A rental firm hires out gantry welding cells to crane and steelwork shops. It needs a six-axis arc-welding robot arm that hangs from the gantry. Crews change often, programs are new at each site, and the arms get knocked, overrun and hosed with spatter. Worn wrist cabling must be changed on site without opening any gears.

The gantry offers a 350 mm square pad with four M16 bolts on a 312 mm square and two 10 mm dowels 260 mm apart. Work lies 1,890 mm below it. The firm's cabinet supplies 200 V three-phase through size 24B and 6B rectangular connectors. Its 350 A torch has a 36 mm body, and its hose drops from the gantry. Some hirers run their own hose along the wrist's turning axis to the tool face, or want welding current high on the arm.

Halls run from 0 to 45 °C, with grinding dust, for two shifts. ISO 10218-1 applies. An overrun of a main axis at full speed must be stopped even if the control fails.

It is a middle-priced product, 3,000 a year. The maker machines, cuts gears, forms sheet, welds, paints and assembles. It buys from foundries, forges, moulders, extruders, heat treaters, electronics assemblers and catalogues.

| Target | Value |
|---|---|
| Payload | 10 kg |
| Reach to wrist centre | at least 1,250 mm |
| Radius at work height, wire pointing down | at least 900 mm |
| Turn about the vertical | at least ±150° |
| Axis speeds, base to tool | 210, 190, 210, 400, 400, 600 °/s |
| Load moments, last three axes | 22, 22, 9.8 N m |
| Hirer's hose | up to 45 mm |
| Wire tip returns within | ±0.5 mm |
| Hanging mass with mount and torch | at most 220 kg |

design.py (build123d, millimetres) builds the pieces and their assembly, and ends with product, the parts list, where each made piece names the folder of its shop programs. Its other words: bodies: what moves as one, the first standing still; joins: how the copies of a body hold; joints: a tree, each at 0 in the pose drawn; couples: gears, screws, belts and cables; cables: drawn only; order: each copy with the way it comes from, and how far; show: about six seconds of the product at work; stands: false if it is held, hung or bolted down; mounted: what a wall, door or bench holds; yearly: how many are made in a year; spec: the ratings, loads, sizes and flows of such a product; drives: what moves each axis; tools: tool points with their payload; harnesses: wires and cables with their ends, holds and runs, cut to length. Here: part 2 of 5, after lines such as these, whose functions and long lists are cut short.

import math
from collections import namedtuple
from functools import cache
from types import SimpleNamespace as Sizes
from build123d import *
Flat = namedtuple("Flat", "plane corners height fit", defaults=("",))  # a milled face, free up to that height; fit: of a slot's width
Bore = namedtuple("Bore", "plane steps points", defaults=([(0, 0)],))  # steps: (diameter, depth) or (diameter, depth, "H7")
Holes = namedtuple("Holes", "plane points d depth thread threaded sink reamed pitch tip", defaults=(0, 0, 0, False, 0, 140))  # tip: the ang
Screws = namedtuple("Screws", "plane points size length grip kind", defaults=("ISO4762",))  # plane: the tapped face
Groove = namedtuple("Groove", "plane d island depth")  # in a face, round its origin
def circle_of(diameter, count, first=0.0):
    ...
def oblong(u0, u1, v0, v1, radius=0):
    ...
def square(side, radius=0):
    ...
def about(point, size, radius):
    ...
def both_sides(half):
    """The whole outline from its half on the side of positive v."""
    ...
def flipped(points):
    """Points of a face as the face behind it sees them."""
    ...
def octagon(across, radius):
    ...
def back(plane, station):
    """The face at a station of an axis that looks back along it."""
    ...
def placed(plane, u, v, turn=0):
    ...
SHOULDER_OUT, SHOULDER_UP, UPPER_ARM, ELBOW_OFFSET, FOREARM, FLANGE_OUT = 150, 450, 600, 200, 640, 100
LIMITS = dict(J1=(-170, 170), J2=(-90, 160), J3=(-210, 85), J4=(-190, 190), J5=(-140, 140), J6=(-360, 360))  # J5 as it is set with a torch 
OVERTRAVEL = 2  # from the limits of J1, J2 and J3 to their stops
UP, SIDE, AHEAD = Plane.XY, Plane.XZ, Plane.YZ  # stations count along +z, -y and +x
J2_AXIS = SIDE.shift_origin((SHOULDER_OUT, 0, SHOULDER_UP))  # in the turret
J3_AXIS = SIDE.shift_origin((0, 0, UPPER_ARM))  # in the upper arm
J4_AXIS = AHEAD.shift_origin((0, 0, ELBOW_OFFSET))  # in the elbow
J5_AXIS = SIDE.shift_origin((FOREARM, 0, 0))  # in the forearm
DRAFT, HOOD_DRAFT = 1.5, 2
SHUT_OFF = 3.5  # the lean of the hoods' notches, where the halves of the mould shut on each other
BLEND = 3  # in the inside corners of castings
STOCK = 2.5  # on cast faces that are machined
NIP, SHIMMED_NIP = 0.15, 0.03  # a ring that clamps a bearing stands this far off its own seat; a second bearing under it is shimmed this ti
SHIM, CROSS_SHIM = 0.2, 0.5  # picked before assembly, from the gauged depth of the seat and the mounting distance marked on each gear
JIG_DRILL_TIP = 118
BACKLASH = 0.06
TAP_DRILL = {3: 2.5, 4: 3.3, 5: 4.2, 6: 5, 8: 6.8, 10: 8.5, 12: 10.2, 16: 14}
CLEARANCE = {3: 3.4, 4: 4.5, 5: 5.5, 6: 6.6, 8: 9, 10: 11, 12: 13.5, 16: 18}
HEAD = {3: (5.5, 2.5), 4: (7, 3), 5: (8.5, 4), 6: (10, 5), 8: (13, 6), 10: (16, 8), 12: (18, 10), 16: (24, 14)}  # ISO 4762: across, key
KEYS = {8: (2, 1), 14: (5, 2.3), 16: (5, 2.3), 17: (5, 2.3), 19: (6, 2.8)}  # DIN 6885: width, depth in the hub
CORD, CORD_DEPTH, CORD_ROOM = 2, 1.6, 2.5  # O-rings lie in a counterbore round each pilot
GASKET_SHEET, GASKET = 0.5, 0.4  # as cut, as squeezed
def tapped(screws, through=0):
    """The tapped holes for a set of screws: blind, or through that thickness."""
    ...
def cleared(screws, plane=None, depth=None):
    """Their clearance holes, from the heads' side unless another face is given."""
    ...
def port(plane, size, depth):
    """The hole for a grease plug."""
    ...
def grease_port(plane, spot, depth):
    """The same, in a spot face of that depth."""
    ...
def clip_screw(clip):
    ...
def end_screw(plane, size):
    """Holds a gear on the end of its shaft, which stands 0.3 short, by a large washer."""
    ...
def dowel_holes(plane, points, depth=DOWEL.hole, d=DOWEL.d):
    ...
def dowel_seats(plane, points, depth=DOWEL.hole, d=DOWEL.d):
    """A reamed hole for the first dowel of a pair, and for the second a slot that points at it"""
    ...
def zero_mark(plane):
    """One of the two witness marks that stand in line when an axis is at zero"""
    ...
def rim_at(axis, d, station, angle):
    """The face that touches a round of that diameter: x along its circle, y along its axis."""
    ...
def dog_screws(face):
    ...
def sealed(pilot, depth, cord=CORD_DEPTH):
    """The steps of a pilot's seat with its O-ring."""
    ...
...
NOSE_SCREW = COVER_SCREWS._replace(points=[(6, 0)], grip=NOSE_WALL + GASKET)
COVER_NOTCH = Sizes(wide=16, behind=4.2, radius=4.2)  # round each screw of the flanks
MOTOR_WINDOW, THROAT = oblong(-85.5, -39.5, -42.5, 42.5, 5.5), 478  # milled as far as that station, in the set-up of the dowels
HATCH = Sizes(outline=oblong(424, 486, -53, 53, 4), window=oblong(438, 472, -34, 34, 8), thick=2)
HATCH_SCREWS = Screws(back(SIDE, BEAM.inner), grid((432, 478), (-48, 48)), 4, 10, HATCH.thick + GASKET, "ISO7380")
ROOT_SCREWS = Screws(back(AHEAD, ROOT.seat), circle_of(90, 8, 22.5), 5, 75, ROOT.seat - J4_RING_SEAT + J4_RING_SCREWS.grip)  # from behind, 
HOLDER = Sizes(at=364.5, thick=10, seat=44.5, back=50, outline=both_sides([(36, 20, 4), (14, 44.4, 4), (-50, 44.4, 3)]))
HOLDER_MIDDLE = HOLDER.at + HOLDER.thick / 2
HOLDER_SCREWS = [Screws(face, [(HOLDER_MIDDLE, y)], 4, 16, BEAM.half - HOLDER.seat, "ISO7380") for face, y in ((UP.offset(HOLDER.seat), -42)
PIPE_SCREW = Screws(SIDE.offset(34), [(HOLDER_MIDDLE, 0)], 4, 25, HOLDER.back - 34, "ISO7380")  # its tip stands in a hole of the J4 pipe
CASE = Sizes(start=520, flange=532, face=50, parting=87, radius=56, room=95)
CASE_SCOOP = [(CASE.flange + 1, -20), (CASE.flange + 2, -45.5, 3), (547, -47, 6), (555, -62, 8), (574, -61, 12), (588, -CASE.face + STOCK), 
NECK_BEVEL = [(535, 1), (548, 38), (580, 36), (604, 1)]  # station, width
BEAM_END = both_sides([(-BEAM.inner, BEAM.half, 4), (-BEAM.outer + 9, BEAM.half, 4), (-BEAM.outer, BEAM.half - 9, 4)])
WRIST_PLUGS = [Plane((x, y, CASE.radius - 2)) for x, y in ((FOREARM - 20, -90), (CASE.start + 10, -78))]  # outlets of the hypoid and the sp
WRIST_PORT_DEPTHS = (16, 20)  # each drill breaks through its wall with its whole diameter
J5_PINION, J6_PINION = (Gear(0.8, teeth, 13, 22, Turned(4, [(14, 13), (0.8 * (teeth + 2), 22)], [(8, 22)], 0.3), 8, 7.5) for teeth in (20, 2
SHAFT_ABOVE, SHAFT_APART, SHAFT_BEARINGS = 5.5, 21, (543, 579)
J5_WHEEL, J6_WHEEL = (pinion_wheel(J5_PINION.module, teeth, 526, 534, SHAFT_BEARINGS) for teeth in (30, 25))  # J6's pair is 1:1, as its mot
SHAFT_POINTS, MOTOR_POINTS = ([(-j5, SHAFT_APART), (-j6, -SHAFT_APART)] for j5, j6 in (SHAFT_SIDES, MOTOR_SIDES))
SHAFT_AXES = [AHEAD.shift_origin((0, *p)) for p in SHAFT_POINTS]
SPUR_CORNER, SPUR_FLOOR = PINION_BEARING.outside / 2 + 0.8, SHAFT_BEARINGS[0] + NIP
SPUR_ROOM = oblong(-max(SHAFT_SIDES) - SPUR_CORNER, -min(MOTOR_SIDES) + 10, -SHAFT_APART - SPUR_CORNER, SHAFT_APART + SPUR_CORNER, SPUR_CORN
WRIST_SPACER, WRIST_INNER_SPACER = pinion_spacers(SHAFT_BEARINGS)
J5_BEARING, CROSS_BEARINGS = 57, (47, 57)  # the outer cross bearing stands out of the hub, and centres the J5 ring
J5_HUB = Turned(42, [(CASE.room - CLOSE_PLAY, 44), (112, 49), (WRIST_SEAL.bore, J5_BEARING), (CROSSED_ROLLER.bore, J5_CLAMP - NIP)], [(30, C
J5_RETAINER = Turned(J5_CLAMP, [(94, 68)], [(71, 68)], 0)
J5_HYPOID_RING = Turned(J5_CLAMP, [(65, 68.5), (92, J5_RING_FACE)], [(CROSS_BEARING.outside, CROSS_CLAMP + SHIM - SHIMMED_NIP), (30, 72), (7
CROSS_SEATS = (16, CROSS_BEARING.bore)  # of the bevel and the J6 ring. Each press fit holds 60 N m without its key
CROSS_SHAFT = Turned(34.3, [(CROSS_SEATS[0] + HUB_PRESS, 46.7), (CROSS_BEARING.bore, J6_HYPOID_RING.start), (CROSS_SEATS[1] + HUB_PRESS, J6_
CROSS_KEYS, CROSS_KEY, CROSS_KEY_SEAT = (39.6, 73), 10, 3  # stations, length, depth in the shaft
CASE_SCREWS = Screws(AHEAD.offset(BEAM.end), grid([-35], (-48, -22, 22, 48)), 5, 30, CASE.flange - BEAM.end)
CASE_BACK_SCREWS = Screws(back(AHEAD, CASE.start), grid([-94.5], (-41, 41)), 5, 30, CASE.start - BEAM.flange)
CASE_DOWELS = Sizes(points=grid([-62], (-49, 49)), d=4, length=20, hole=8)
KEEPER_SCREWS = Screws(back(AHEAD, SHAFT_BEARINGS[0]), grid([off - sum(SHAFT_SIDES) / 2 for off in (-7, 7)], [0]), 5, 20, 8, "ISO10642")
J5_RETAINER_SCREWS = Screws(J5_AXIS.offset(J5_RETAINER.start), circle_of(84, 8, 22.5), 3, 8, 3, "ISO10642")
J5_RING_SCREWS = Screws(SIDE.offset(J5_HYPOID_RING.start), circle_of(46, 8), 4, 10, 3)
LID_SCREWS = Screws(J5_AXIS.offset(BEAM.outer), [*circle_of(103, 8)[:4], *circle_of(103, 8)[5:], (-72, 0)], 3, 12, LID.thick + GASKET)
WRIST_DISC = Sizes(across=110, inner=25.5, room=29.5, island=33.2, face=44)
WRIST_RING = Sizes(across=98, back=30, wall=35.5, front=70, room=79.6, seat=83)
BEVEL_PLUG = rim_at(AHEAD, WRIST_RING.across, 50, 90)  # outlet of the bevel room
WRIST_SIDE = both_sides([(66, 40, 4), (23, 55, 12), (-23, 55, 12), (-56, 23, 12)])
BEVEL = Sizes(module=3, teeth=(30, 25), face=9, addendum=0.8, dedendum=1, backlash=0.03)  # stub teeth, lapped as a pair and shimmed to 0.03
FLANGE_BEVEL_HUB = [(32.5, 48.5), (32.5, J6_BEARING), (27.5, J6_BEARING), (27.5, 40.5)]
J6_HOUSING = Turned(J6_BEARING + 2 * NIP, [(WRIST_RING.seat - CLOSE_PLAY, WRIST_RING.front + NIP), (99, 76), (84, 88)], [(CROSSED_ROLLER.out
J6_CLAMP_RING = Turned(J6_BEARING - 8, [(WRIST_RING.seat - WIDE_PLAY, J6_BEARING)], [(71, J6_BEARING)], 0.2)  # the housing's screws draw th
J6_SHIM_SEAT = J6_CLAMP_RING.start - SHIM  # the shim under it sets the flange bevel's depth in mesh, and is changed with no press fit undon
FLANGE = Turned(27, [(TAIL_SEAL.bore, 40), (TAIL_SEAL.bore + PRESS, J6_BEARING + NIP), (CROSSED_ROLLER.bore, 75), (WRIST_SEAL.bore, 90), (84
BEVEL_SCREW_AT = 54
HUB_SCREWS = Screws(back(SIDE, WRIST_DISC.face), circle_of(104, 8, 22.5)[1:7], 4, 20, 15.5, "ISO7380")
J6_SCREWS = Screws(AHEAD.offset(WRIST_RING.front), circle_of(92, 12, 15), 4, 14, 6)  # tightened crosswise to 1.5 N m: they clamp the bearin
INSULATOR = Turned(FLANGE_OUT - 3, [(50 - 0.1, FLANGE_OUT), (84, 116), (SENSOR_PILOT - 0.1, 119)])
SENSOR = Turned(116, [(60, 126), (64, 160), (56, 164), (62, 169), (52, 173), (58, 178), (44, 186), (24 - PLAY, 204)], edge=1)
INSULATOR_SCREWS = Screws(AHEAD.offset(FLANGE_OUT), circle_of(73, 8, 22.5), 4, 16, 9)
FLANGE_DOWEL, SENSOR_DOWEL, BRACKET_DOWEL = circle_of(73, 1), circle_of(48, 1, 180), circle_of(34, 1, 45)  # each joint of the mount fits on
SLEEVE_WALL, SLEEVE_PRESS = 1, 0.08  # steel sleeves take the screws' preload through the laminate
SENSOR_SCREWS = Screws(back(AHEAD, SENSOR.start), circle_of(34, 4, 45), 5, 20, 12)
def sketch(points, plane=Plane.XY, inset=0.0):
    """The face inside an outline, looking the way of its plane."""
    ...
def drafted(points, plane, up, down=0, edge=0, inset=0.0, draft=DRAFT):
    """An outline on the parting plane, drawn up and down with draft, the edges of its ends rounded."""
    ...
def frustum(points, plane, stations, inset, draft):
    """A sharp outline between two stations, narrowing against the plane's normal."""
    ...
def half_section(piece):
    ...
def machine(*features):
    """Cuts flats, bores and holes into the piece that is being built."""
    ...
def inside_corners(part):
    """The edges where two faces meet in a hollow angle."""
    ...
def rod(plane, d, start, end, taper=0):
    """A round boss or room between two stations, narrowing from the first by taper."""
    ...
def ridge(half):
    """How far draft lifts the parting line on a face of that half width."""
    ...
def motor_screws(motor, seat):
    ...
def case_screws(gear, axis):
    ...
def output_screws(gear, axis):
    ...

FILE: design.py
def hood_screw(side, along):
    """A screw through the shoulder hood's wall into the lip of the turret or of its back plate."""
    a, b = (HOOD_RIM.from_local_coords(HOOD_SIDE[k % len(HOOD_SIDE)]) for k in (side, side + 1))
    wall = Plane(a + (b - a) * along, b - a, (b - a).cross(HOOD_RIM.z_dir))
    return Screws(Plane(wall.location * Rot(HOOD_DRAFT, 0, 0) * Pos(0, -HOOD_LIP.high / 2, -HOOD_WALL)), [(0, 0)], 4, 8, HOOD_WALL, "ISO7380")


def stop_side(side):
    """The line of the upper arm where its lug meets a buffer, past the upper (1) or lower (-1) limit of J2."""
    return placed(HOOD_RIM, SHOULDER_OUT, SHOULDER_UP, 90 - LIMITS["J2"][side > 0] - side * OVERTRAVEL)


def buffer_stud(side):
    face = Pos(BUFFER.radius, -side * STOP_FACE.aside, BUFFER.station - HOOD_RIM.origin.length) * Rot(side * (DRAFT - 90), 0, 0)
    return Screws(Plane(stop_side(side).location * face), [(0, 0)], 8, 12, 0)


def buttress_side():
    """Its outline on the parting plane: from the deck over both stop faces."""
    aside = STOP_FACE.aside - ridge(BUFFER.station - HOOD_RIM.origin.length)
    faces = [HOOD_RIM.to_local_coords(stop_side(side).from_local_coords((u, -side * aside))) for side in (1, -1) for u in STOP_FACE.along[::-side]]
    return [(x, z, BUTTRESS.corner) for x, z in (BUTTRESS.toe, *((p.X, p.Y) for p in faces), (faces[-1].X, BUTTRESS.toe[1]))]


# Castings: the outer body, the room that cores or the die leave in it, and what is machined
@cache
def base_body():
    with BuildPart() as body:
        foot = UP.offset(-STOCK)
        add(drafted(square(FOOT, 18), foot, FOOT_THICK + STOCK, edge=3))
        with BuildPart():
            (bottom, wide, _), (top, narrow, _) = BASE_ROWS
            add(Solid.make_cone(wide / 2, narrow / 2, top - bottom, UP.offset(bottom)))
            loft([sketch(square(across), UP.offset(z)) for z, _, across in BASE_ROWS], ruled=True, mode=Mode.INTERSECT)
        fillet(inside_corners(body.solid()), 3 * BLEND)
        top = PANEL.middle + PANEL.height / 2 + 6
        add(drafted(oblong(-PANEL.out - STOCK - ridge(top) + 1, -40, -PANEL.width / 2 - 6, PANEL.width / 2 + 6, 10), foot, top, edge=4))
        add(drafted(oblong(90, BASE_RIB.out, -BASE_RIB.half, BASE_RIB.half, BASE_RIB.half - 1), foot, BASE_TOP + 2 * STOCK))
        add(drafted(BASE_PAD.outline, placed(UP.offset(BASE_PAD.foot), 0, 0, DOG.angle), BASE_PAD.high, edge=2))
    return body.part


@cache
def base_room():
    with BuildPart() as room:
        loft([sketch(square(width, radius), UP.offset(z)) for z, width, radius in BASE_ROOM], ruled=True)
        fillet(room.edges().group_by(Axis.Z)[-1], 8)
        add(drafted(BASE_PAD.inside, placed(UP.offset(BASE_ROOF + 1), 0, 0, DOG.angle), 0, BASE_PAD.deep, edge=5), mode=Mode.SUBTRACT)
        across, high = PANEL.window
        extrude(sketch(oblong(-across / 2, across / 2, -high / 2, high / 2, 5), PANEL_FACE.offset(10)), -110)
        extrude(sketch(oblong(-PANEL.width / 2 - 7, PANEL.width / 2 + 7, -PANEL.middle - STOCK, PANEL.height / 2 + 4), PANEL_FACE), 10)
    return room.part


def dog_seat(face):
    return [Flat(face, oblong(-DOG.heel - 12, DOG.toe + 14, -DOG.head / 2 - 16, DOG.head / 2 + 1, 6.5), 8), tapped(dog_screws(face)),
            dowel_holes(face, DOG_DOWELS.points, DOG_DOWELS.length - DOG.thick + 1, DOG_DOWELS.d)]


BASE_PLUG = placed(rim_at(UP, 2 * J1_OUTLET.face, J1_OUTLET.height, DOG.angle), J1_CRANKS.circle / 2 * math.sin(math.radians(J1_OUTLET.angle - DOG.angle)), 0)  # drilled with the dog's seat
BASE_MARK = zero_mark(placed(UP.offset(BASE_TOP), J1_MARK_RADIUS, 0))
CARRIER_SEAT = Bore(UP.offset(BASE_TOP), [(J1_PILOTS.carrier, BASE_TOP - CARRIER_FOOT, "H7")])
BASE_CUTS = [
    Flat(back(UP, 0), oblong(-PANEL.out - 20, FOOT / 2 + 10, -FOOT / 2 - 10, FOOT / 2 + 10), STOCK),
    FOOT_HOLES,
    *dowel_seats(back(UP, 0), flipped(MOUNT_DOWELS.points), MOUNT_DOWELS.hole, MOUNT_DOWELS.d),
    Bore(back(UP, BASE_ROOF), [(20, 3)], J1_CARRIER_SCREWS.points),
    Flat(UP.offset(BASE_TOP), square(2 * BASE_RIB.out), STOCK),
    CARRIER_SEAT,
    J1_GALLERY,
    *(Groove(J1_GALLERY.plane, bore + CORD + CORD_GROOVE, bore + CORD - CORD_GROOVE, CORD_DEPTH) for bore in GALLERY_RINGS),
    Holes(J1_GALLERY.plane, circle_of(J1_CRANKS.circle, 1, J1_OUTLET.angle), 8, CARRIER_FOOT - J1_OUTLET.height),
    Bore(UP.offset(CARRIER_FOOT), sealed(J1_PIPE_SEAT.d, CARRIER_FOOT - J1_PIPE_SEAT.floor)),
    Bore(UP.offset(J1_PIPE_SEAT.floor), [*sealed(J1_SEAL.bore, 6, J1_PIPE_SEAT.cord), (52, J1_PIPE_SEAT.floor - BASE_ROOF + 1)]),
    Bore(UP.offset(FOOT_THICK), [(26, FOOT_THICK - FOOT_SCREWS.grip)], FOOT_SCREWS.points),
    cleared(FOOT_SCREWS, back(UP, 0), FOOT_THICK),
    cleared(J1_CARRIER_SCREWS, UP.offset(CARRIER_FOOT)),
    *grease_port(BASE_PLUG, 12, J1_OUTLET.depth),
    *dog_seat(BASE_DOG),
]
BASE_JIG = [tapped(PANEL_SCREWS), tapped(WARNING_SCREWS), ROOF_HOLES]


def make_base():
    with BuildPart() as base:
        add(base_body())
        add(base_room(), mode=Mode.SUBTRACT)
        machine(*BASE_CUTS, *BASE_JIG, BASE_MARK)
    return base.part


@cache
def turret_body():
    rim = [(*p, HOOD_ROUND) for p in HOOD_SIDE]
    with BuildPart() as lip:
        snug, clear = (drafted([(*p, HOOD_ROUND + 3) for p in HOOD_SIDE], HOOD_RIM, 0, high, inset=HOOD_WALL + gap, draft=HOOD_DRAFT)
                       for high, gap in ((HOOD_LIP.high, 0), (COLLAR.high, HOOD_LIP.gap)))
        pads = [HOOD_RIM.to_local_coords(hood_screw(*place).plane.origin) for place in HOOD_LIP.screws[:2]]
        add([rod(placed(HOOD_RIM, pad.X, pad.Y), HOOD_LIP.pad, 0, -HOOD_LIP.high, HOOD_DRAFT) for pad in pads])
        add(snug, mode=Mode.INTERSECT)
        add(clear)
        add(drafted(COLLAR.pocket, J2_AXIS.offset(HOOD_RIM.origin.length - COLLAR.high), COLLAR.high, edge=BLEND), mode=Mode.SUBTRACT)
        add(drafted(rim, HOOD_RIM, TURRET_WALL, edge=3))
        add(drafted(CHEEK_RIM, HOOD_RIM, 30, COLLAR.high + 5), mode=Mode.INTERSECT)
    buttress = drafted(buttress_side(), HOOD_RIM, BUTTRESS.end - HOOD_RIM.origin.length, edge=2)
    with BuildPart() as body:
        deck = oblong(-200, 200, DECK_UNDER - STOCK - ridge(DECK / 2), DECK_TOP)
        add([drafted(deck, HOOD_RIM, DECK), buttress])
        fillet(inside_corners(body.solid()), NECK_BLEND)
        add(drafted(deck, HOOD_RIM, 0, DECK))
        add(rod(UP, DECK, DECK_UNDER - 10, DECK_TOP + 10), mode=Mode.INTERSECT)
        with BuildPart():
            extrude(sketch(MOTOR_SHELF, UP.offset(DECK_UNDER)), DECK_TOP)
            add(drafted(oblong(-200, 200, DECK_STEP, DECK_TOP), HOOD_RIM, DECK, DECK), mode=Mode.INTERSECT)
        add(drafted(DECK_RIB, HOOD_RIM, TURRET_WALL, edge=2))
        add(drafted(CHEEK_SIDE, HOOD_RIM, CHEEK - 2, edge=4))
        add(rod(J2_AXIS, J2_GEAR.d + 2, HOOD_RIM.origin.length, J2_GEAR.face + STOCK, DRAFT))
        add(lip.part)
        add(buttress)
        for face, radius in ((SIDE.offset(CHEEK + 18), NECK_BLEND), (HOOD_RIM.offset(-COLLAR.high), 2 * NECK_BLEND)):
            fillet(inside_corners(body.solid()).filter_by(lambda edge: abs(face.to_local_coords(edge @ 0.5).Z) < 0.1 and DECK_TOP - 3 < (edge @ 0.5).Z < 375 and edge.length < 60), radius)
        with BuildPart():
            add(drafted(TURRET_PAD.outline, HOOD_RIM, TURRET_PAD.end - HOOD_RIM.origin.length))
            split(bisect_by=TURRET_DOG.offset(STOCK), keep=Keep.BOTTOM)
        for lug in (TAIL_LUG, CHIN_LUG):
            add(drafted(lug, HOOD_RIM, TURRET_WALL + 4, HOOD_LIP.high + 4, edge=3))
        inlet = J1_PLUG.origin
        for x, y, z, d in (*((*face, DECK_BOSSES.height, DECK_BOSSES.d) for face in DECK_BOSSES.faces), (inlet.X, inlet.Y + STOCK, inlet.Z, GREASE_BOSS.d)):
            add(rod(placed(SIDE, x, z), d + 2, 25 - y, -y, 3))
        fillet(inside_corners(body.solid()).filter_by(lambda edge: edge.is_closed), BLEND)
        fillet(inside_corners(body.solid()).filter_by(Axis.Z).filter_by(lambda edge: (edge @ 0.5).X > COLLAR.back and 280 < (edge @ 0.5).Z < DECK_TOP - 10), BLEND)
    return body.part


J2_SEAT = back(J2_AXIS, J2_GEAR.motor_face)
HOOD_SCREWS = [hood_screw(*place) for place in HOOD_LIP.screws]
BUFFER_STUDS = [buffer_stud(side) for side in (1, -1)]
EYE_BOLT = Screws(UP.offset(EYE.seat), [EYE.at], 10, 14, 0)
J1_PLUG = rim_at(UP, DECK, J1_INLET.height, J1_INLET.angle).offset(GREASE_BOSS.high)
J2_MARK_ANGLE = 270 - sum(LIMITS["J2"]) / 2  # midway between the buffers
J2_PLUG = Plane((238, -35, SHOULDER_UP), (0, 1, 0), (1, 0, 0))
CASE_SEAT = Bore(back(UP, DECK_UNDER), [*sealed(J1_PILOTS.case, 5.5), (152, 25.5), (CENTRE_BEARING.outside, 35, "H7"), (79, 36), (J1_SEAL.outside, 44, "H7"), (58, 58)])
TURRET_CUTS = [
    Flat(back(UP, DECK_UNDER), square(DECK + 90), 7),
    CASE_SEAT,
    tapped(J1_CASE_SCREWS),
    DRIFT_HOLES,
    Flat(J1_SEAT, square(LARGE_MOTOR.frame + 2, 11), 7),
    Bore(J1_SEAT, [*sealed(LARGE_MOTOR.pilot, MOTOR_PILOT + 1), (42, 38)]),
    tapped(motor_screws(LARGE_MOTOR, J1_SEAT)),
    Bore(J2_AXIS.offset(J2_GEAR.face + STOCK), [(J2_GEAR.d + 5, STOCK)]),
    Bore(J2_AXIS.offset(J2_GEAR.face), [*sealed(J2_GEAR.spigot, SPIGOT + 1), (J2_GEAR.room, J2_GEAR.face - J2_GEAR.motor_face)]),
    tapped(case_screws(J2_GEAR, J2_AXIS)),
    Flat(J2_SEAT, square(LARGE_MOTOR.frame + 4, 11), 2 + BLEND),
    Bore(J2_SEAT, sealed(LARGE_MOTOR.pilot, MOTOR_PILOT + 1)),
    tapped(motor_screws(LARGE_MOTOR, J2_SEAT)),
    Bore(UP.offset(EYE.seat + 5), [(24, 5)], EYE_BOLT.points),
    tapped(EYE_BOLT),
    Bore(J1_PLUG.offset(5), [(GREASE_BOSS.d + 4, 5)]),
    port(J1_PLUG, 10, 51),
    *dog_seat(TURRET_DOG),
    *grease_port(J2_PLUG, 6, 49),
    tapped(BACK_PLATE_SCREWS),
]
TURRET_JIG = [tapped(clip_screw(TURRET_CLIPS[2])), cleared(RIB_SCREWS), *map(tapped, BUFFER_STUDS), *map(tapped, HOOD_SCREWS[:2]),
              *(Holes(back(SIDE, -y), [(x, -DECK_BOSSES.height)], TAP_DRILL[10], 15, 10, 12) for x, y in DECK_BOSSES.faces),
              zero_mark(placed(J2_AXIS.offset(BUTTRESS.end), *circle_of(2 * BUTTRESS.mark, 1, J2_MARK_ANGLE)[0])), zero_mark(placed(back(UP, DECK_UNDER), J1_MARK_RADIUS, 0))]


def make_turret():
    with BuildPart() as turret:
        add(turret_body())
        machine(*TURRET_CUTS, *TURRET_JIG)
    return turret.part


def dimple(well, wall):
    """The shallow well in the middle of a hood's end."""
    return rod(placed(SIDE, *well.at), well.d + 4 + wall, wall - well.floor - 3, wall - well.floor, 45)


@cache
def shoulder_hood_body(wall=0):
    with BuildPart() as body:
        add(frustum(HOOD_SIDE, HOOD_RIM, (HOOD_ROUND, -220), HOOD_ROUND, HOOD_DRAFT))
        extrude(sketch(HOOD_PLAN, UP, HOOD_ROUND), 700, mode=Mode.INTERSECT)
        extrude(sketch(HOOD_FRONT, AHEAD, HOOD_ROUND), 400, both=True, mode=Mode.INTERSECT)
        offset(amount=HOOD_ROUND - wall, kind=Kind.ARC)
        split(bisect_by=HOOD_RIM, keep=Keep.BOTTOM)
        add(dimple(HOOD_DIMPLE, wall), mode=Mode.SUBTRACT)
    return body.part


@cache
def shoulder_hood_notch():
    size, rim = HOOD_NOTCH, HOOD_RIM.origin.Y - 1
    flare = (size.end - rim) * math.tan(math.radians(SHUT_OFF))
    plan = [(size.tail - flare, rim), (size.chin + flare, rim), (size.chin, size.end, size.rounds[1]), (size.tail, size.end, size.rounds[0])]
    with BuildPart() as notch:
        extrude(sketch(plan), SHOULDER_UP)
        add(frustum(oblong(-DECK, DECK, size.under, size.over), SIDE.offset(-size.end), (size.end - rim + 1, -1), 0, SHUT_OFF), mode=Mode.INTERSECT)
    return notch.part


def make_shoulder_hood():
    with BuildPart() as hood:
        add(shoulder_hood_body())
        add(shoulder_hood_body(HOOD_WALL), mode=Mode.SUBTRACT)
        add(shoulder_hood_notch(), mode=Mode.SUBTRACT)
        machine(*map(cleared, HOOD_SCREWS))
    return hood.part


def arm_section(row, wall=0):
    z, half, inner, outer = row
    crest = ridge(half) * 1.2
    half_outline = [(inner - crest, 0), (inner, half, ARM_INNER_EDGE + wall / 2), (outer, half, ARM_OUTER_EDGE), (outer + crest, 0)]
    return sketch(both_sides(half_outline), Plane((0, 0, z), (0, -1, 0), (0, 0, 1)), wall)


ARM_HUBS = [(SIDE, SHOULDER_HUB, J2_GEAR), (J3_AXIS, ELBOW_HUB, J3_GEAR)]
ARM_PARTING = Plane((0, 0, 0), (0, -1, 0), (-1, 0, 0))


@cache
def upper_arm_body():
    with BuildPart() as body:
        loft([arm_section(row) for row in ARM_ROWS])
        for axis, hub, gear in ARM_HUBS:
            inner, z = gear.out - CARRIER_PILOT - STOCK - ridge(hub.d / 2), axis.origin.Z
            with BuildPart():
                section = [(0, inner), (hub.d / 2, inner), (hub.d / 2, hub.outer, 14), (0, hub.outer + 12)]
                add(axis * Solid.revolve(sketch(section, Plane.XZ), 360, Axis.Z))
                add(drafted(oblong(inner, 250, z - hub.d, z + hub.d), ARM_PARTING, hub.d, hub.d), mode=Mode.INTERSECT)
        wide, long = GUARD.pad
        for z in GUARD.pads:
            add(drafted(oblong(160, GUARD.face + STOCK + 1, z - long / 2, z + long / 2, 4), ARM_PARTING, wide / 2, wide / 2))
        fillet(inside_corners(body.solid()), BLEND)
        with BuildPart() as lug:
            add(rod(SIDE, 2 * ARM_LUG.outside, ARM_LUG.tip - 5, ARM_LUG.root + 5))
            add(drafted(oblong(ARM_LUG.tip, ARM_LUG.root, 60, 130), ARM_PARTING, ARM_LUG.half, ARM_LUG.half), mode=Mode.INTERSECT)
            fillet(lug.edges().filter_by(lambda edge: -(edge @ 0.5).Y < ARM_LUG.tip + 2 and abs((edge @ 0.5).X) > 1), BLEND)
        fillet(inside_corners(body.solid()).filter_by(lambda edge: abs(math.hypot((edge @ 0.5).X, (edge @ 0.5).Z) - ARM_LUG.outside) < 0.1), BLEND)
        for block, edge in ((ELBOW_RIDGE, 1.5), (ELBOW_LUG, 2)):
            add(drafted(block.side, ARM_PARTING, block.half, block.half, edge=edge))
        fillet(inside_corners(body.solid()).sort_by_distance((0, -ELBOW_RIDGE.side[0][0], ELBOW_LUG.side[0][1]))[:2], BLEND)
        add(drafted(ARM_PANEL.side, ARM_PARTING, ARM_PANEL.half, ARM_PANEL.half, edge=1.5))
    return body.part


@cache
def upper_arm_rooms():
    with BuildPart() as room:
        loft([arm_section(row, ARM_WALL) for row in ARM_ROWS])
        extrude(sketch(square(600), UP.offset(ARM_HOLLOW[0])), ARM_HOLLOW[1] - ARM_HOLLOW[0], mode=Mode.INTERSECT)
        add([rod(placed(SIDE, 0, z), CORE_HOLE, 80, 160) for z in CORE_HOLES])
    under_lug = rod(SIDE, 2 * ARM_LUG.inside, ARM_LUG.tip - 20, J2_GEAR.out - CARRIER_PILOT - STOCK)
    return [room.part, under_lug, *(rod(axis, gear.recess + 6, 210, gear.floor + STOCK, DRAFT) for axis, hub, gear in ARM_HUBS)]


UPPER_ARM_CUTS = [
    *(cut for axis, hub, gear in ARM_HUBS for cut in (
        Bore(back(axis, gear.out - CARRIER_PILOT - 6), [(hub.d + 2, 6), (gear.carrier, CARRIER_PILOT + 6, "H7")]),
        Bore(back(axis, gear.out), [(gear.o_ring + 2 * CORD, CORD_DEPTH)]),
        Bore(axis.offset(gear.floor + STOCK), [(gear.recess - 4, STOCK)]),
        port(axis.offset(gear.floor), 10, gear.floor - gear.out),
        cleared(output_screws(gear, axis), back(axis, gear.out), gear.floor - gear.out + STOCK))),
    *(Flat(placed(GUARD_FACE, 0, z), oblong(-70, 70, -28, 28, 11), 4) for z in GUARD.pads),
    tapped(GUARD_SCREWS),
    tapped(ARM_EARTH_SCREW),
    *(tapped(clip_screw(clip)) for clip in ARM_CLIPS),
]
UPPER_ARM_MARKS = [zero_mark(rim_at(axis, hub.d, gear.out + 7, angle)) for (axis, hub, gear), angle in zip(ARM_HUBS, (J2_MARK_ANGLE, 180))]


def make_upper_arm():
    with BuildPart() as arm:
        add(upper_arm_body())
        add(upper_arm_rooms(), mode=Mode.SUBTRACT)
        machine(ARM_TOOLING_HOLES, *UPPER_ARM_CUTS, *UPPER_ARM_MARKS)
    return arm.part


def j4_section(across, radius, station):
    half, facet = across / 2, across / 2 * math.tan(math.pi / 8)
    side = [(half + ridge(facet), 0), (half, facet, radius), (facet, half, radius)]
    return sketch(both_sides([*side, *[(-u, *rest) for u, *rest in reversed(side)]]), placed(J4_AXIS.offset(station), 0, 0, 90))


HOOD_LUG_FACE = ELBOW_HOOD.barrel[0][1] + HOOD_WALL + ELBOW_HOOD.rim * math.tan(math.radians(ELBOW_HOOD.draft))  # steadies the hood's barrel

@cache
def elbow_body():
    box, case, lug = ELBOW_BOX, J4_CASE, ELBOW_HOOD.lug
    rear, front = case.back - STOCK - ridge(case.across / 2), case.front + STOCK + ridge(case.nose / 2)
    with BuildPart() as body:
        loft([j4_section(case.across, 14, rear - 1), j4_section(case.across, 14, case.crease), j4_section(case.nose - 4, 56, front + 1)], ruled=True)
        add(drafted(oblong(rear, front, 0, 400), SIDE, 100, 100), mode=Mode.INTERSECT)
        with BuildPart():
            add(drafted(ELBOW_SIDE, SIDE, box.far, box.near, edge=3))
            extrude(sketch(both_sides([(0, 100), (box.crease - 50, 100), (box.front + 10, box.nose - 7)])), 300, mode=Mode.INTERSECT)
            begins, ends, step = box.ledge
            flank = [(0, box.near), (box.crease, box.near), (box.front + 10, box.nose - 7), (box.front + 10, 100), (0, 100)]
            loft([sketch(flank, Plane((0, y, z))) for y, z in ((1, begins), (-step, ends), (-step, ELBOW_OFFSET))], ruled=True, mode=Mode.SUBTRACT)
        add(drafted(ELBOW_WEB, SIDE, box.far - 1, edge=3))
        add(rod(SIDE, J3_GEAR.d + 5, 0, J3_GEAR.face + STOCK, DRAFT))
        add(rod(SIDE, 106, 0, J3_GEAR.motor_face - STOCK, 5))
        add(drafted(J4_PAD.outline, SIDE.offset(-70), 0, J4_PAD.face - 70))
        add(rod(placed(SIDE, *J4_PAD.plug), 30, -70, -J4_PAD.face - 2, 5))
        for pocket in ELBOW_POCKETS:
            add(drafted(pocket, SIDE.offset(box.far), 0, box.far - 8, edge=1.5, draft=2), mode=Mode.SUBTRACT)
        add(rod(SIDE, J3_GEAR.room + 24, J3_GEAR.face + STOCK, 16, 8), mode=Mode.SUBTRACT)
        fillet(inside_corners(body.solid()).filter_by(lambda edge: edge.is_closed).sort_by(Axis.Y)[0], 2 * BLEND)
        fillet(inside_corners(body.solid()).filter_by(lambda edge: 110 < (edge @ 0.5).Z < 160), BLEND + 1)
        add(drafted(oblong(lug.at - lug.wide / 2, lug.at + lug.wide / 2, HOOD_LUG_FACE, lug.inner, 3), SIDE, 0, lug.high, draft=ELBOW_HOOD.draft))
    return body.part


@cache
def elbow_room():
    with BuildPart() as room:
        add(rod(J4_AXIS, J4_CASE.room - 2 * STOCK, 50, J4_BEARINGS - STOCK))
        add(rod(J4_AXIS, 108, 100, 240))
        add([rod(J4_SHAFT_AXIS, 21, 40, 160), rod(J4_SHAFT_AXIS, 49, 40, J4_SHAFT_BEARINGS[0] - STOCK), rod(J4_MOTOR_AXIS, 33, 40, 74)])
    return room.part


J3_SEAT = back(SIDE, J3_GEAR.motor_face)
J4_PAD_FACE = Plane((0, J4_PAD.face, 0), (0, 0, 1), (0, 1, 0))
J4_PLUG = placed(J4_PAD_FACE, *J4_PAD.plug[::-1])
J4_OUTLET = placed(SIDE.offset(J4_CASE.across / 2 - 3), J4_PAD.plug[0] - 17, ELBOW_OFFSET)
J3_PLUG = Plane((1.5 - J3_GEAR.d / 2, -45, 0), (0, 0, 1), (-1, 0, 0))
J4_SPUR_PLUG = placed(AHEAD.offset(ELBOW_BOX.front - 1), 22, 74)
J4_MOTOR_SCREWS = motor_screws(ROLL_MOTOR, J4_SEAT)._replace(points=circle_of(ROLL_MOTOR.circle, 4, -45)[:2])
J4_LONG_SCREWS = Screws(back(J4_MOTOR_AXIS, ELBOW_BOX.under), circle_of(ROLL_MOTOR.circle, 4, 135)[:2], 4, 25, J4_PLATE_SCREWS.grip + ROLL_MOTOR.lengths[0])
ELBOW_HOOD_SCREWS = Screws(J4_PAD_FACE.offset(ELBOW_BOX.near - J4_PAD.face), [p[::-1] for p in ELBOW_HOOD.screws], 4, 8, HOOD_WALL, "ISO7380")
HOOD_LUG_SCREW = ELBOW_HOOD_SCREWS._replace(plane=Plane(Pos(ELBOW_HOOD.lug.at, 0, HOOD_LUG_FACE) * Rot(180 + ELBOW_HOOD.draft, 0, 0)), points=[(0, -ELBOW_HOOD.lug.high / 2)])
ELBOW_CUTS = [
    Flat(SIDE.offset(J3_GEAR.face), square(J3_GEAR.d + 8), STOCK),
    Bore(SIDE.offset(J3_GEAR.face), sealed(J3_GEAR.spigot, SPIGOT + 1)),
    tapped(case_screws(J3_GEAR, SIDE)),
    dowel_holes(SIDE.offset(ELBOW_BOX.far), [J3_PIN_AT], ELBOW_BOX.far + J3_PIN.length - J3_PIN.end + 1, J3_BUFFER.bore),
    Flat(J3_SEAT, square(ELBOW_MOTOR.frame + 6, 11), STOCK),
    Bore(J3_SEAT, [*sealed(ELBOW_MOTOR.pilot, MOTOR_PILOT + 1), (40, 20.5)]),
    tapped(motor_screws(ELBOW_MOTOR, J3_SEAT)),
    tapped(ELBOW_HOOD_SCREWS),
    Holes(ELBOW_HOOD_SCREWS.plane, [ELBOW_EAR[::-1]], TAP_DRILL[5], 10, 5, 8),
    tapped(PLUG_PLATE_SCREWS),
    Holes(J4_PAD_FACE, [p[::-1] for p in J4_PAD.holes], TAP_DRILL[6], 12, 6, 10),
    Bore(J4_PLUG.offset(2), [(30, 2)]),
    port(J4_PLUG, 16, 26),
    *grease_port(J3_PLUG, 4.5, 25),
    *grease_port(J4_OUTLET, 4, 14),
    tapped(clip_screw(ELBOW_CLIP)),
    Flat(back(J4_AXIS, J4_CASE.back), square(J4_CASE.across + 6, 30), 6),
    Bore(back(J4_AXIS, J4_CASE.back), [*sealed(J4_CASE.room, 8), (J4_CASE.room - 0.4, J4_BEARINGS + NIP - J4_CASE.back),
                                       (J4_BEARING.outside, J4_BEARINGS + 2 * J4_BEARING.width + SHIM - J4_CASE.back, "H7"), (117, 106)]),
    tapped(J4_COVER_SCREWS),
    Flat(J4_AXIS.offset(J4_CASE.front), square(J4_CASE.nose + 10), 5),
    Bore(J4_AXIS.offset(J4_CASE.front), [(J4_FRONT_SEAL.outside, J4_FRONT_SEAL.width + 1, "H7")]),
    *grease_port(J4_SPUR_PLUG, 3, 44),
    Flat(back(UP, ELBOW_BOX.under), oblong(54, 215, -85, -0.5, 11), 5),
    Bore(back(J4_MOTOR_AXIS, ELBOW_BOX.under), [(38, 20)]),
    Bore(back(J4_SHAFT_AXIS, ELBOW_BOX.under), [(54, J4_SHAFT_BEARINGS[0] + NIP - ELBOW_BOX.under), pinion_seat(J4_SHAFT_BEARINGS, ELBOW_BOX.under), (PINION_SHIM.bore, 88)]),
    tapped(J4_PLATE_SCREWS),
    *dowel_seats(back(UP, ELBOW_BOX.under), flipped(J4_PLATE_DOWELS)),
]
NOSE_SLOPE = math.degrees(math.atan2(J4_CASE.across - J4_CASE.nose, 2 * (J4_CASE.front - J4_CASE.crease)))
ELBOW_JIG = [tapped(J4_RETAINER_SCREWS), tapped(J4_LONG_SCREWS), tapped(J4_KEEPER_SCREWS), tapped(HOOD_LUG_SCREW), zero_mark(rim_at(SIDE, J3_GEAR.d + 1.5, J3_GEAR.face - 5, 180)),
             zero_mark(Plane(rim_at(J4_AXIS, J4_CASE.nose + 2, J4_CASE.front, 180).location * Rot(-NOSE_SLOPE, 0, 0) * Pos(0, -4, -0.5)))]


def make_elbow_housing():
    with BuildPart() as housing:
        add(elbow_body())
        add(elbow_room(), mode=Mode.SUBTRACT)
        machine(*ELBOW_CUTS, *ELBOW_JIG)
    return housing.part


ELBOW_RIM = SIDE.offset(ELBOW_HOOD.rim)


@cache
def elbow_hood_body(wall=0):
    hood = ELBOW_HOOD
    with BuildPart() as body:
        add(drafted(hood.barrel, ELBOW_RIM, 0, hood.rim + hood.end - wall, edge=11 - wall, inset=wall, draft=hood.draft))
        add(drafted(hood.side, ELBOW_RIM, 0, hood.rim + ELBOW_BOX.near + HOOD_WALL - wall, edge=5 - wall, inset=wall, draft=1))
        fillet(inside_corners(body.solid()), BLEND + wall)
        add(dimple(ELBOW_HOOD_DIMPLE, wall), mode=Mode.SUBTRACT)
        if not wall:
            add(drafted(ELBOW_HOOD_RIB.outline, SIDE.offset(-ELBOW_BOX.near), 0, HOOD_WALL + ELBOW_HOOD_RIB.high, draft=hood.draft))
    return body.part


@cache
def elbow_hood_notch():
    """Where the hood is open, round the housing and for the motors' leads."""
    with BuildPart() as notch:
        for outline, reach in ELBOW_HOOD.notches:
            add(frustum(outline, SIDE.offset(-reach), (reach + ELBOW_HOOD.rim + 1, 0), 0, SHUT_OFF))
    return notch.part


def elbow_hood_moulding():
    with BuildPart() as hood:
        add(elbow_hood_body())
        add(elbow_hood_body(HOOD_WALL), mode=Mode.SUBTRACT)
        add(elbow_hood_notch(), mode=Mode.SUBTRACT)
        machine(cleared(ELBOW_HOOD_SCREWS), cleared(ELBOW_HOOD_SCREWS._replace(points=[ELBOW_HOOD_RIB.hole[::-1]])))
    return hood.part


def make_elbow_hood():
    moulding = elbow_hood_moulding()
    with BuildPart() as hood:
        add(moulding)
        machine(cleared(HOOD_LUG_SCREW))
    return hood.part


def tube_section(station, depth, half_back, inset=0):
    side = [(TUBE.crown + ridge(TUBE.facet), 0), (TUBE.crown, TUBE.facet, 14), (TUBE.facet, BEAM.half, 14), (half_back - BEAM.half - depth + 2 * (BEAM.half - half_back), BEAM.half, 3),
            (-depth, half_back, 3), (-depth - 1.2 * ridge(half_back), 0)]
    return sketch(both_sides(side), AHEAD.offset(station), inset)


def cover_depth(station):
    return COVER_START[1] + (station - COVER_START[0]) * math.tan(math.radians(COVER_SLOPE))


@cache
def forearm_body():
    start, end = ROOT.start - STOCK - 2, BEAM.end + STOCK + 2
    inner = -BEAM.inner + STOCK + 1
    with BuildPart() as body:
        loft([tube_section(start - 1, TUBE.crown - 6, TUBE.facet + 2), *(tube_section(x, cover_depth(x) + STOCK, BEAM.half - STOCK) for x in (TUBE.full, BEAM.flange + 2))], ruled=True)
        add(AHEAD * Solid.revolve(sketch([(0, start - 1), (ROOT.d / 2, start - 1), (ROOT.d / 2, ROOT.floor), (ROOT.d / 2 - 12, ROOT.end), (0, ROOT.end)], Plane.XZ), 360, Axis.Z))
        with BuildPart():
            extrude(sketch(both_sides([(0, BEAM.half), *BEAM_END[1:3], (-BEAM.outer - ridge(BEAM.half), 0)]), AHEAD.offset(BEAM.flange - 10)), 40)
            add(drafted(oblong(BEAM.flange - 3, end + 5, -150, 10), UP, 80, 80), mode=Mode.INTERSECT)
        add(drafted([(start, -150), (end, -150), (end, inner), (TUBE.mouth + 1, inner, 16), (TUBE.mouth + 1, 100), (start, 100)], UP, 80, 80), mode=Mode.INTERSECT)
    return body.part


@cache
def forearm_room():
    with BuildPart() as room:
        extrude(tube_section(ROOT.floor + STOCK, TUBE.crown - 6, TUBE.facet, TUBE.wall), TUBE.mouth - ROOT.floor - 16)
        split(bisect_by=COVER_FACE.offset(-NOSE_WALL), keep=Keep.BOTTOM)
        with BuildPart():
            extrude(tube_section(TUBE.mouth - 20, TUBE.crown - 6, TUBE.facet, TUBE.wall), 60)
            split(bisect_by=SIDE.offset(BEAM.inner - 6), keep=Keep.BOTTOM)
        with BuildPart():
            extrude(sketch(COVER_WINDOW, COVER_FACE.offset(25)), -100)
            floor = [(0, -15), (TUBE.mouth - 18, -15), (TUBE.mouth - 18, -BEAM.inner - 6), (BEAM.end, -BEAM.inner - 6)]
            extrude(sketch([*floor, (BEAM.end, -150), (0, -150)]), 80, both=True, mode=Mode.INTERSECT)
        extrude(sketch(MOTOR_WINDOW, AHEAD.offset(THROAT - 8), STOCK), 76)
        extrude(sketch(HATCH.window, SIDE.offset(BEAM.inner - 6)), 20)
        add(rod(AHEAD, ROOT.hole - 2 * STOCK, ROOT.start - 35, ROOT.end))
    return room.part


FOREARM_CUTS = [
    Flat(COVER_FACE, oblong(-2, COVER_LENGTH + 2, -75, 75, 11), 14),
    tapped(NOSE_SCREW, NOSE_WALL),
    tapped(COVER_SCREWS),
    Flat(SIDE.offset(90), oblong(BEAM.flange - 24, BEAM.flange, -70, 70, 11), 16),
    Flat(SIDE.offset(23), about((HOLDER_MIDDLE, 0), (HOLDER.thick + 14, 2 * HOLDER.seat), 6.5), 60),
    Flat(back(SIDE, BEAM.inner), oblong(TUBE.mouth + 18, BEAM.end + 20, -70, 70, 11), 5),
    tapped(HATCH_SCREWS),
    Flat(back(AHEAD, ROOT.start), square(ROOT.d + 8), 5),
    Bore(back(AHEAD, ROOT.start), [(J4_SPIGOT, ROOT.seat - ROOT.start, "H7"), (ROOT.hole, ROOT.end - ROOT.start - 2)]),
    tapped(ROOT_SCREWS, ROOT_SCREWS.length - ROOT_SCREWS.grip),
    Flat(AHEAD.offset(BEAM.end), oblong(-110, -20, -60, 60), 5),
    Flat(AHEAD.offset(THROAT), MOTOR_WINDOW, BEAM.end - THROAT),
    tapped(CASE_SCREWS),
    cleared(CASE_BACK_SCREWS, AHEAD.offset(BEAM.end), 16),
    *dowel_seats(AHEAD.offset(BEAM.end), CASE_DOWELS.points, CASE_DOWELS.hole, CASE_DOWELS.d),
]
FOREARM_JIG = [*map(cleared, HOLDER_SCREWS), zero_mark(rim_at(AHEAD, ROOT.d, ROOT.start + 4, 180))]


def make_forearm():
    with BuildPart() as forearm:
        add(forearm_body())
        add(forearm_room(), mode=Mode.SUBTRACT)
        machine(*FOREARM_CUTS, *FOREARM_JIG)
    return forearm.part


@cache
def forearm_cover_room():
    with BuildPart() as room:
        loft([sketch(COVER_WINDOW, UP.offset(z), inset) for z, inset in ((-STOCK - 1, 0), (COVER_SHOULDER[0] + 9, 1), (35, 9))], ruled=True)
        extrude(sketch(COVER_CROWN, SIDE.shift_origin((0, 0, -COVER_WALL))), 80, both=True, mode=Mode.INTERSECT)
    return room.part


@cache
def forearm_cover_body():
    upright, slope = COVER_SHOULDER
    with BuildPart() as body:
        loft([sketch(COVER_OUTLINE, UP.offset(z), inset) for z, inset in ((-STOCK, 0), (35, 1.5))], ruled=True)
        flank = BEAM.half - (40 - upright) * math.tan(math.radians(slope))
        toe = BEAM.half + (upright + STOCK) * math.tan(math.radians(slope))
        extrude(sketch([(-toe, -STOCK), (toe, -STOCK), (flank, 40), (-flank, 40)], AHEAD), COVER_LENGTH, mode=Mode.INTERSECT)
        extrude(sketch(COVER_CROWN, SIDE), 80, both=True, mode=Mode.INTERSECT)
    return body.part


FOREARM_COVER_CUTS = [
    Flat(back(UP, 0), oblong(-5, COVER_LENGTH + 5, -60, 60), STOCK),
    Bore(UP.offset(32), [(8, 32 - NOSE_WALL)], NOSE_SCREW.points),
    *(Flat(placed(UP.offset(COVER_SCREWS.grip - GASKET), u, v, math.copysign(90, v)), oblong(-COVER_NOTCH.behind, 12, -COVER_NOTCH.wide / 2, COVER_NOTCH.wide / 2, COVER_NOTCH.radius), 30)
      for u, v in COVER_SCREWS.points),
    cleared(NOSE_SCREW, back(UP, 0)),
    cleared(COVER_SCREWS, back(UP, 0)),
]


def make_forearm_cover():
    with BuildPart() as cover:
        add(forearm_cover_body())
        add(forearm_cover_room(), mode=Mode.SUBTRACT)
        machine(*FOREARM_COVER_CUTS)
    return cover.part


CASE_PARTING = SIDE.offset(CASE.parting)


@cache
def gear_case_body():
    start, r = CASE.start - STOCK - 1.5, CASE.radius + 1
    with BuildPart() as body:
        add(drafted(both_sides([(FOREARM + r, r, r - 0.5), (start, BEAM.half + 0.5, 2)]), CASE_PARTING, BEAM.outer + STOCK - CASE.parting, CASE.parting - BEAM.inner))
        extrude(sketch(CASE_SCOOP), 80, both=True, mode=Mode.SUBTRACT)
        for side in (1, -1):
            loft([sketch([(-BEAM.outer + c + 6, side * (BEAM.half + 6)), (-BEAM.outer - 12, side * (BEAM.half - c - 12)), (-BEAM.outer - 12, side * (BEAM.half + 6))], AHEAD.offset(x))
                  for x, c in ((start - 1, 9), (580, 9), (FOREARM - 10, -5))], ruled=True, mode=Mode.SUBTRACT)
            loft([sketch([(-40, side * (BEAM.half - c)), (-40 - 1.25 * (c + 6), side * (BEAM.half + 6)), (-40, side * (BEAM.half + 6))], AHEAD.offset(x))
                  for x, c in NECK_BEVEL], ruled=True, mode=Mode.SUBTRACT)
    return body.part


@cache
def gear_case_room():
    with BuildPart() as room:
        add(rod(J5_AXIS, CASE.room - 4, J5_RETAINER.start + STOCK, BEAM.outer + 20, DRAFT))
        add(rod(J5_AXIS, 67, J5_RETAINER.start + STOCK, CASE.face - 20, DRAFT))
        add([rod(axis, 20, CASE.start - 30, FOREARM - 30) for axis in SHAFT_AXES])
    return room.part


GEAR_CASE_CUTS = [
    Flat(SIDE.offset(BEAM.outer), oblong(CASE.start - 8, FOREARM + 62, -62, 62), STOCK),
    Bore(J5_AXIS.offset(BEAM.outer), [(CASE.room, BEAM.outer - J5_RETAINER.start + NIP), (CROSSED_ROLLER.outside, BEAM.outer - J5_BEARING + SHIM, "H7"), (71, BEAM.outer - CASE.face - 3)]),
    tapped(LID_SCREWS),
    Flat(back(J5_AXIS, CASE.face), oblong(-78, 64, -64, 64, 11), STOCK),
    Bore(back(J5_AXIS, CASE.face), [(WRIST_SEAL.outside, WRIST_SEAL.width, "H7")]),
    Flat(back(SIDE, 44), oblong(CASE.flange, CASE.flange + 24, -70, 70, 11), 15),
    Flat(back(AHEAD, CASE.start), oblong(-110, -25, -60, 60), 4),
    Flat(back(AHEAD, SPUR_FLOOR), SPUR_ROOM, SPUR_FLOOR - CASE.start),
    Bore(back(AHEAD, SPUR_FLOOR), [pinion_seat(SHAFT_BEARINGS, SPUR_FLOOR), (PINION_SHIM.bore, 64)], flipped(SHAFT_POINTS)),
    tapped(KEEPER_SCREWS),
    tapped(CASE_BACK_SCREWS),
    cleared(CASE_SCREWS, back(AHEAD, CASE.start), CASE.flange - CASE.start + 2),
    *dowel_seats(back(AHEAD, CASE.start), flipped(CASE_DOWELS.points), CASE_DOWELS.hole, CASE_DOWELS.d),
    *(cut for plug, depth in zip(WRIST_PLUGS, WRIST_PORT_DEPTHS) for cut in grease_port(plug, 4, depth)),
]
GEAR_CASE_JIG = [tapped(J5_RETAINER_SCREWS), zero_mark(rim_at(J5_AXIS, 2 * CASE.radius - 1.5, CASE.face + 4, 90))]


def make_wrist_gear_case():
    with BuildPart() as case:
        add(gear_case_body())
        add(gear_case_room(), mode=Mode.SUBTRACT)
        machine(*GEAR_CASE_CUTS, *GEAR_CASE_JIG)
    return case.part


@cache
def wrist_body():
    disc, ring = WRIST_DISC, WRIST_RING
    with BuildPart() as body:
        extrude(sketch(octagon(ring.across + 2, 10), AHEAD), FLANGE_OUT)
        add(drafted([(ring.back - STOCK - 1, -ring.across / 2), (ring.front + STOCK + 1, -ring.across / 2), (ring.front + STOCK + 1, ring.across / 2),
                     (ring.back + 12, ring.across / 2), (ring.back - STOCK - 1, ring.across / 2 - 13)], UP, 70, 70), mode=Mode.INTERSECT)
        with BuildPart():
            extrude(sketch(WRIST_SIDE, SIDE), 60)
            add(drafted(oblong(-disc.across / 2, ring.front - 6, -disc.face - STOCK - 1, -disc.inner), UP, 70, 70), mode=Mode.INTERSECT)
    return body.part


@cache
def wrist_room():
    with BuildPart() as room:
        add(rod(AHEAD, 50, 5, WRIST_RING.front))
        add(rod(AHEAD, WRIST_RING.room - 7, WRIST_RING.wall + STOCK, FLANGE_OUT))
    return room.part


WRIST_CUTS = [
    Flat(SIDE.offset(WRIST_DISC.face), [(-75, -70, 11), (57, -70, 60), (57, 70, 60), (-75, 70, 11)], 6),
    Bore(SIDE.offset(WRIST_DISC.face), [(CASE.room, WRIST_DISC.face - WRIST_DISC.island, "H7"), (24, WRIST_DISC.face - WRIST_DISC.room)]),
    Groove(SIDE.offset(WRIST_DISC.island), CASE.room - 0.4, 70, WRIST_DISC.island - WRIST_DISC.room),  # clears the teeth; the island closes the tail seal's seat
    Bore(back(SIDE, WRIST_DISC.inner), [(8, WRIST_DISC.face - WRIST_DISC.inner - HUB_SCREWS.grip)], HUB_SCREWS.points),
    cleared(HUB_SCREWS, SIDE.offset(WRIST_DISC.face), HUB_SCREWS.grip + 1),
    Flat(AHEAD.offset(WRIST_RING.front), square(WRIST_RING.across + 8), 4),
    Bore(AHEAD.offset(WRIST_RING.front), [(WRIST_RING.seat, WRIST_RING.front - J6_SHIM_SEAT, "H7"), (WRIST_RING.room, WRIST_RING.front - WRIST_RING.wall),
                                          (TAIL_SEAL.outside, WRIST_RING.front - WRIST_RING.wall + TAIL_SEAL.width, "H7"), (57, WRIST_RING.front - WRIST_RING.back + 4)]),
    tapped(J6_SCREWS),
    *grease_port(BEVEL_PLUG, 2, 10),
]
WRIST_MARK = zero_mark(rim_at(SIDE, WRIST_DISC.across, WRIST_DISC.face - 4, 90))


def make_wrist_housing():
    with BuildPart() as housing:
        add(wrist_body())
        add(wrist_room(), mode=Mode.SUBTRACT)
        machine(*WRIST_CUTS, WRIST_MARK)
    return housing.part


# Turned pieces
def turned(piece, *features):
    with BuildPart() as part:
        revolve(half_section(piece), Axis.Z)
        machine(*features)
    return part.part


def on_axis(screws, station, facing=1):
    """A set of screws as a round piece sees it, about its own axis."""
    return screws._replace(plane=UP.offset(station) if facing > 0 else back(UP, station))


J4_SPINDLE_CUTS = [tapped(on_axis(J4_RING_SCREWS, J4_RING_SEAT, -1)), cleared(ROOT_SCREWS, back(UP, J4_RING_SEAT), ROOT.seat - J4_RING_SEAT)]
J4_SLEEVE_CUTS = [cleared(screws, UP.offset(J4_SLEEVE.outside[1][1]), 4) for screws in (J4_RING_SCREWS, ROOT_SCREWS)]
J4_COVER_CUTS = [cleared(on_axis(J4_COVER_SCREWS, J4_CASE.back, -1)), tapped(on_axis(GUIDE_SCREWS, J4_COVER.start, -1))]
OUTLET_GUIDE_CUTS = [
    cleared(on_axis(GUIDE_SCREWS, J4_COVER.start, -1)),
    Bore(back(UP, OUTLET_GUIDE.start), [(OUTLET_HOLE.d, OUTLET_HOLE.depth)], flipped([OUTLET_AT])),
    Flat(placed(back(UP, OUTLET_GUIDE.start + OUTLET_HOLE.depth), 0, 0, -OUTLET_HOLE.angle), oblong(18, OUTLET_HOLE.radius + 2, -OUTLET_HOLE.slot / 2, OUTLET_HOLE.slot / 2, 3.2), OUTLET_HOLE.depth),
    Bore(UP.offset(FLARE.end), [(2 * FLARE.half, FLARE.end - LINER_SEAT.collar)], [OUTLET_AT]),
    Flat(rim_at(UP, 2 * FLARE.floor, 0, OUTLET_HOLE.angle), FLARE_OUTLINE, LINER_SEAT.d / 2 - FLARE.floor),
]
J4_LINER_NOTCH = Holes(back(UP, J4_LINER.start), flipped([OUTLET_AT]), 12.5, 1, tip=JIG_DRILL_TIP)  # the bush's nose stands in it, and keeps the liner from turning
J5_HUB_CUTS = [tapped(on_axis(HUB_SCREWS, WRIST_DISC.face, -1), 5), tapped(on_axis(J5_RING_SCREWS, J5_HYPOID_RING.start))]
FLANGE_CUTS = [tapped(on_axis(INSULATOR_SCREWS, FLANGE_OUT), 10), dowel_holes(UP.offset(FLANGE_OUT), FLANGE_DOWEL)]
J6_HOUSING_MARK, FLANGE_MARK = (zero_mark(rim_at(UP, piece.outside[-1][0], piece.outside[-1][1] - 5, 180)) for piece in (J6_HOUSING, FLANGE))


def sleeve_seats(screws, depth):
    """Reamed for the sleeves, and counterbored for their collars from a face at that height."""
    floor = screws.grip - SLEEVE_WALL
    return [Bore(screws.plane.offset(depth), [(HEAD[screws.size][0] + 1.5, depth - floor)], screws.points),
            dowel_holes(screws.plane.offset(floor), screws.points, floor + 1, screws.size + 2 * SLEEVE_WALL)]


INSULATOR_CUTS = [
    *sleeve_seats(on_axis(INSULATOR_SCREWS, FLANGE_OUT), SENSOR.start - FLANGE_OUT),
    dowel_holes(UP.offset(SENSOR.start), SENSOR_DOWEL),
    *sleeve_seats(on_axis(SENSOR_SCREWS, SENSOR.start, -1), SENSOR.start - INSULATOR.start),
    dowel_holes(back(UP, FLANGE_OUT), FLANGE_DOWEL),
]
CROSS_SHAFT_SCREWS = [end_screw(back(UP, CROSS_SHAFT.start), 5), end_screw(UP.offset(CROSS_SHAFT.outside[-1][1]), 5)]
CROSS_KEY_SEATS = [Plane((d / 2 - CROSS_KEY_SEAT, 0, z), (0, 0, 1), (1, 0, 0)) for d, z in zip(CROSS_SEATS, CROSS_KEYS)]

CROSS_SHAFT_CUTS = [Flat(seat, about((0, 0), (CROSS_KEY + 5, KEYS[CROSS_BEARING.bore][0]), 2.45), CROSS_KEY_SEAT + 1) for seat in CROSS_KEY_SEATS]


def make_j1_pipe():
    return turned(J1_PIPE)


def make_j4_spindle():
    return turned(J4_SPINDLE, *J4_SPINDLE_CUTS)


def make_j4_lock_nut():
    return turned(J4_NUT, J4_NUT_HOLES)


def make_j4_liner():
    return turned(J4_LINER, J4_LINER_NOTCH)


def make_j4_sleeve():
    return turned(J4_SLEEVE, *J4_SLEEVE_CUTS)


def make_j4_spacer():
    return turned(J4_SPACER)


@cache
def make_wrist_spacer():
    return turned(WRIST_SPACER)


def make_j4_inner_spacer():
    return turned(J4_INNER_SPACER)


@cache
def make_wrist_inner_spacer():
    return turned(WRIST_INNER_SPACER)


def make_j6_retainer_ring():
    return turned(J6_CLAMP_RING)


def make_j4_cover():
    return turned(J4_COVER, *J4_COVER_CUTS)


def make_outlet_guide():
    return turned(OUTLET_GUIDE, *OUTLET_GUIDE_CUTS)


J4_PIPE_HOLE = Holes(Plane((-J4_PIPE.outside[0][0] / 2, 0, HOLDER_MIDDLE), (0, 0, 1), (-1, 0, 0)), [(0, 0)], CLEARANCE[PIPE_SCREW.size], 2)


def make_j4_pipe():
    return turned(J4_PIPE, J4_PIPE_HOLE)


def make_j5_hub():
    return turned(J5_HUB, *J5_HUB_CUTS)


J6_HOUSING_CUTS = [cleared(on_axis(J6_SCREWS, WRIST_RING.front))]


def make_j6_housing():
    return turned(J6_HOUSING, *J6_HOUSING_CUTS, J6_HOUSING_MARK)


def make_flange():
    return turned(FLANGE, *FLANGE_CUTS, FLANGE_MARK)


def make_insulating_disc():
    return turned(INSULATOR, *INSULATOR_CUTS)


def make_cross_shaft():
    return turned(CROSS_SHAFT, *CROSS_SHAFT_CUTS, *map(tapped, CROSS_SHAFT_SCREWS))


# Gears, 20 degree involute
def flank_angle(radius, pitch_radius, thickness):
    """Half the angle of a tooth at that radius."""
    base = pitch_radius * math.cos(math.radians(20))
    roll = [math.acos(min(base / r, 1)) for r in (pitch_radius, radius)]
    return thickness / 2 / pitch_radius + math.tan(roll[0]) - roll[0] - math.tan(roll[1]) + roll[1]


def teeth_outline(gear):
    pitch = gear.module * gear.teeth / 2
    root, tip = pitch - 1.25 * gear.module, pitch + 1.1 * gear.module
    foot = max(root, pitch * math.cos(math.radians(20)))
    radii = [root, foot, (foot + tip) / 2, tip]
    angles = [flank_angle(r, pitch, math.pi * gear.module / 2 - BACKLASH) for r in radii]
    flank = lambda k, side: [Vector(r, 0).rotate(Axis.Z, 360 * k / gear.teeth + side * math.degrees(a)) for r, a in zip(radii, angles)]
    edges = []
    for k in range(gear.teeth):
        rising, falling = flank(k, -1), flank(k, 1)
        for side in (rising, falling):
            edges.append(Edge.make_three_point_arc(*side[1:]))
            if foot > root:
                edges.append(Edge.make_line(*side[:2]))
        edges += [Edge.make_line(rising[3], falling[3]), Edge.make_line(falling[0], flank(k + 1, -1)[0])]
    return Face(Wire(edges))


def hub_keyway(bore):
    width, depth = KEYS[bore]
    extrude(sketch(oblong(0, bore / 2 + depth, -width / 2, width / 2)), 1000, both=True, mode=Mode.SUBTRACT)


def hub_screw(gear):
    """The set screw in a pinion's hub, a quarter turn from its key: face, size, length."""
    hub = gear.blank.outside[0][0]
    return Plane((0, hub / 2, gear.screw_at), (1, 0, 0), (0, 1, 0)), 3 if gear.key < 10 else 4, (hub - gear.key) / 2


def set_screw_hole(face, size, wall):
    return Holes(face, [(0, 0)], TAP_DRILL[size], wall + 1, size, wall + 1)


def spur_gear(gear, *features):
    with BuildPart() as part:
        revolve(half_section(gear.blank), Axis.Z)
        with BuildSketch(UP.offset(gear.start)):
            Circle(gear.module * (gear.teeth / 2 + 3))
            add(teeth_outline(gear), mode=Mode.SUBTRACT)
        extrude(amount=gear.end - gear.start, mode=Mode.SUBTRACT)
        if gear.key:
            hub_keyway(gear.key)
        if gear.screw_at:
            machine(set_screw_hole(*hub_screw(gear)))
        machine(*features)
    return part.part


CENTRE_GEAR_CUTS = [Bore(UP.offset(CENTRE_GEAR.end), [(10, CENTRE_GEAR.end - CENTRE_GEAR.start - CENTRE_GEAR_SCREWS.grip)], CENTRE_GEAR_SCREWS.points), cleared(CENTRE_GEAR_SCREWS)]


def make_centre_gear():
    return spur_gear(CENTRE_GEAR, *CENTRE_GEAR_CUTS)


def make_j1_pinion():
    return spur_gear(J1_PINION)


def make_j4_pinion():
    return spur_gear(J4_PINION)


def make_j4_wheel():
    return spur_gear(J4_WHEEL)


def make_j5_pinion():
    return spur_gear(J5_PINION)


def make_j6_pinion():
    return spur_gear(J6_PINION)


def make_j5_wheel():
    return spur_gear(J5_WHEEL)


def make_j6_wheel():
    return spur_gear(J6_WHEEL)


BEVEL_CONE = BEVEL.module * math.hypot(*BEVEL.teeth) / 2
BEVEL_TOE = 1 - BEVEL.face / BEVEL_CONE
BEVEL_SET_SCREWS = [(Plane((0, side * FLANGE_BEVEL_HUB[0][0], BEVEL_SCREW_AT), (1, 0, 0), (0, side, 0)), 4, 5) for side in (1, -1)]


def heel_plane(teeth):
    """Touches the back cone at the pitch circle: x along the circle, y up the tooth. The apex is the origin."""
    radius = BEVEL.module * teeth / 2
    pitch_point = Vector(radius, 0, math.sqrt(BEVEL_CONE ** 2 - radius ** 2))
    return Plane(pitch_point, (0, -1, 0), pitch_point)


def bevel_flank(teeth):
    """Points of the involute, from root to top, on one flank of a tooth gap on the heel plane."""
    pitch = BEVEL.module * teeth / 2 * BEVEL_CONE / heel_plane(teeth).origin.Z
    points = []
    for height in (-BEVEL.dedendum, -0.8, -0.6, -0.3, 0, 0.5, BEVEL.addendum + 0.2):
        r = pitch + height * BEVEL.module
        gap = math.pi * BEVEL.module / 2 / pitch - flank_angle(r, pitch, math.pi * BEVEL.module / 2 - BEVEL.backlash)
        points.append((r * math.sin(gap), r * math.cos(gap) - pitch))
    return points


def bevel_blank(teeth, hub):
    """Radius and station round the blank: toe, face cone, back cone, hub."""
    heel = heel_plane(teeth)
    tip = heel.from_local_coords((0, BEVEL.addendum * BEVEL.module))
    cone_at = lambda z: heel.origin + heel.y_dir * ((z - heel.origin.Z) / heel.y_dir.Z)
    cone = [cone_at(hub[-1][1] / BEVEL_TOE) * BEVEL_TOE, tip * BEVEL_TOE, tip, cone_at(hub[0][1])]
    return [*((p.X, p.Z) for p in cone), *hub]
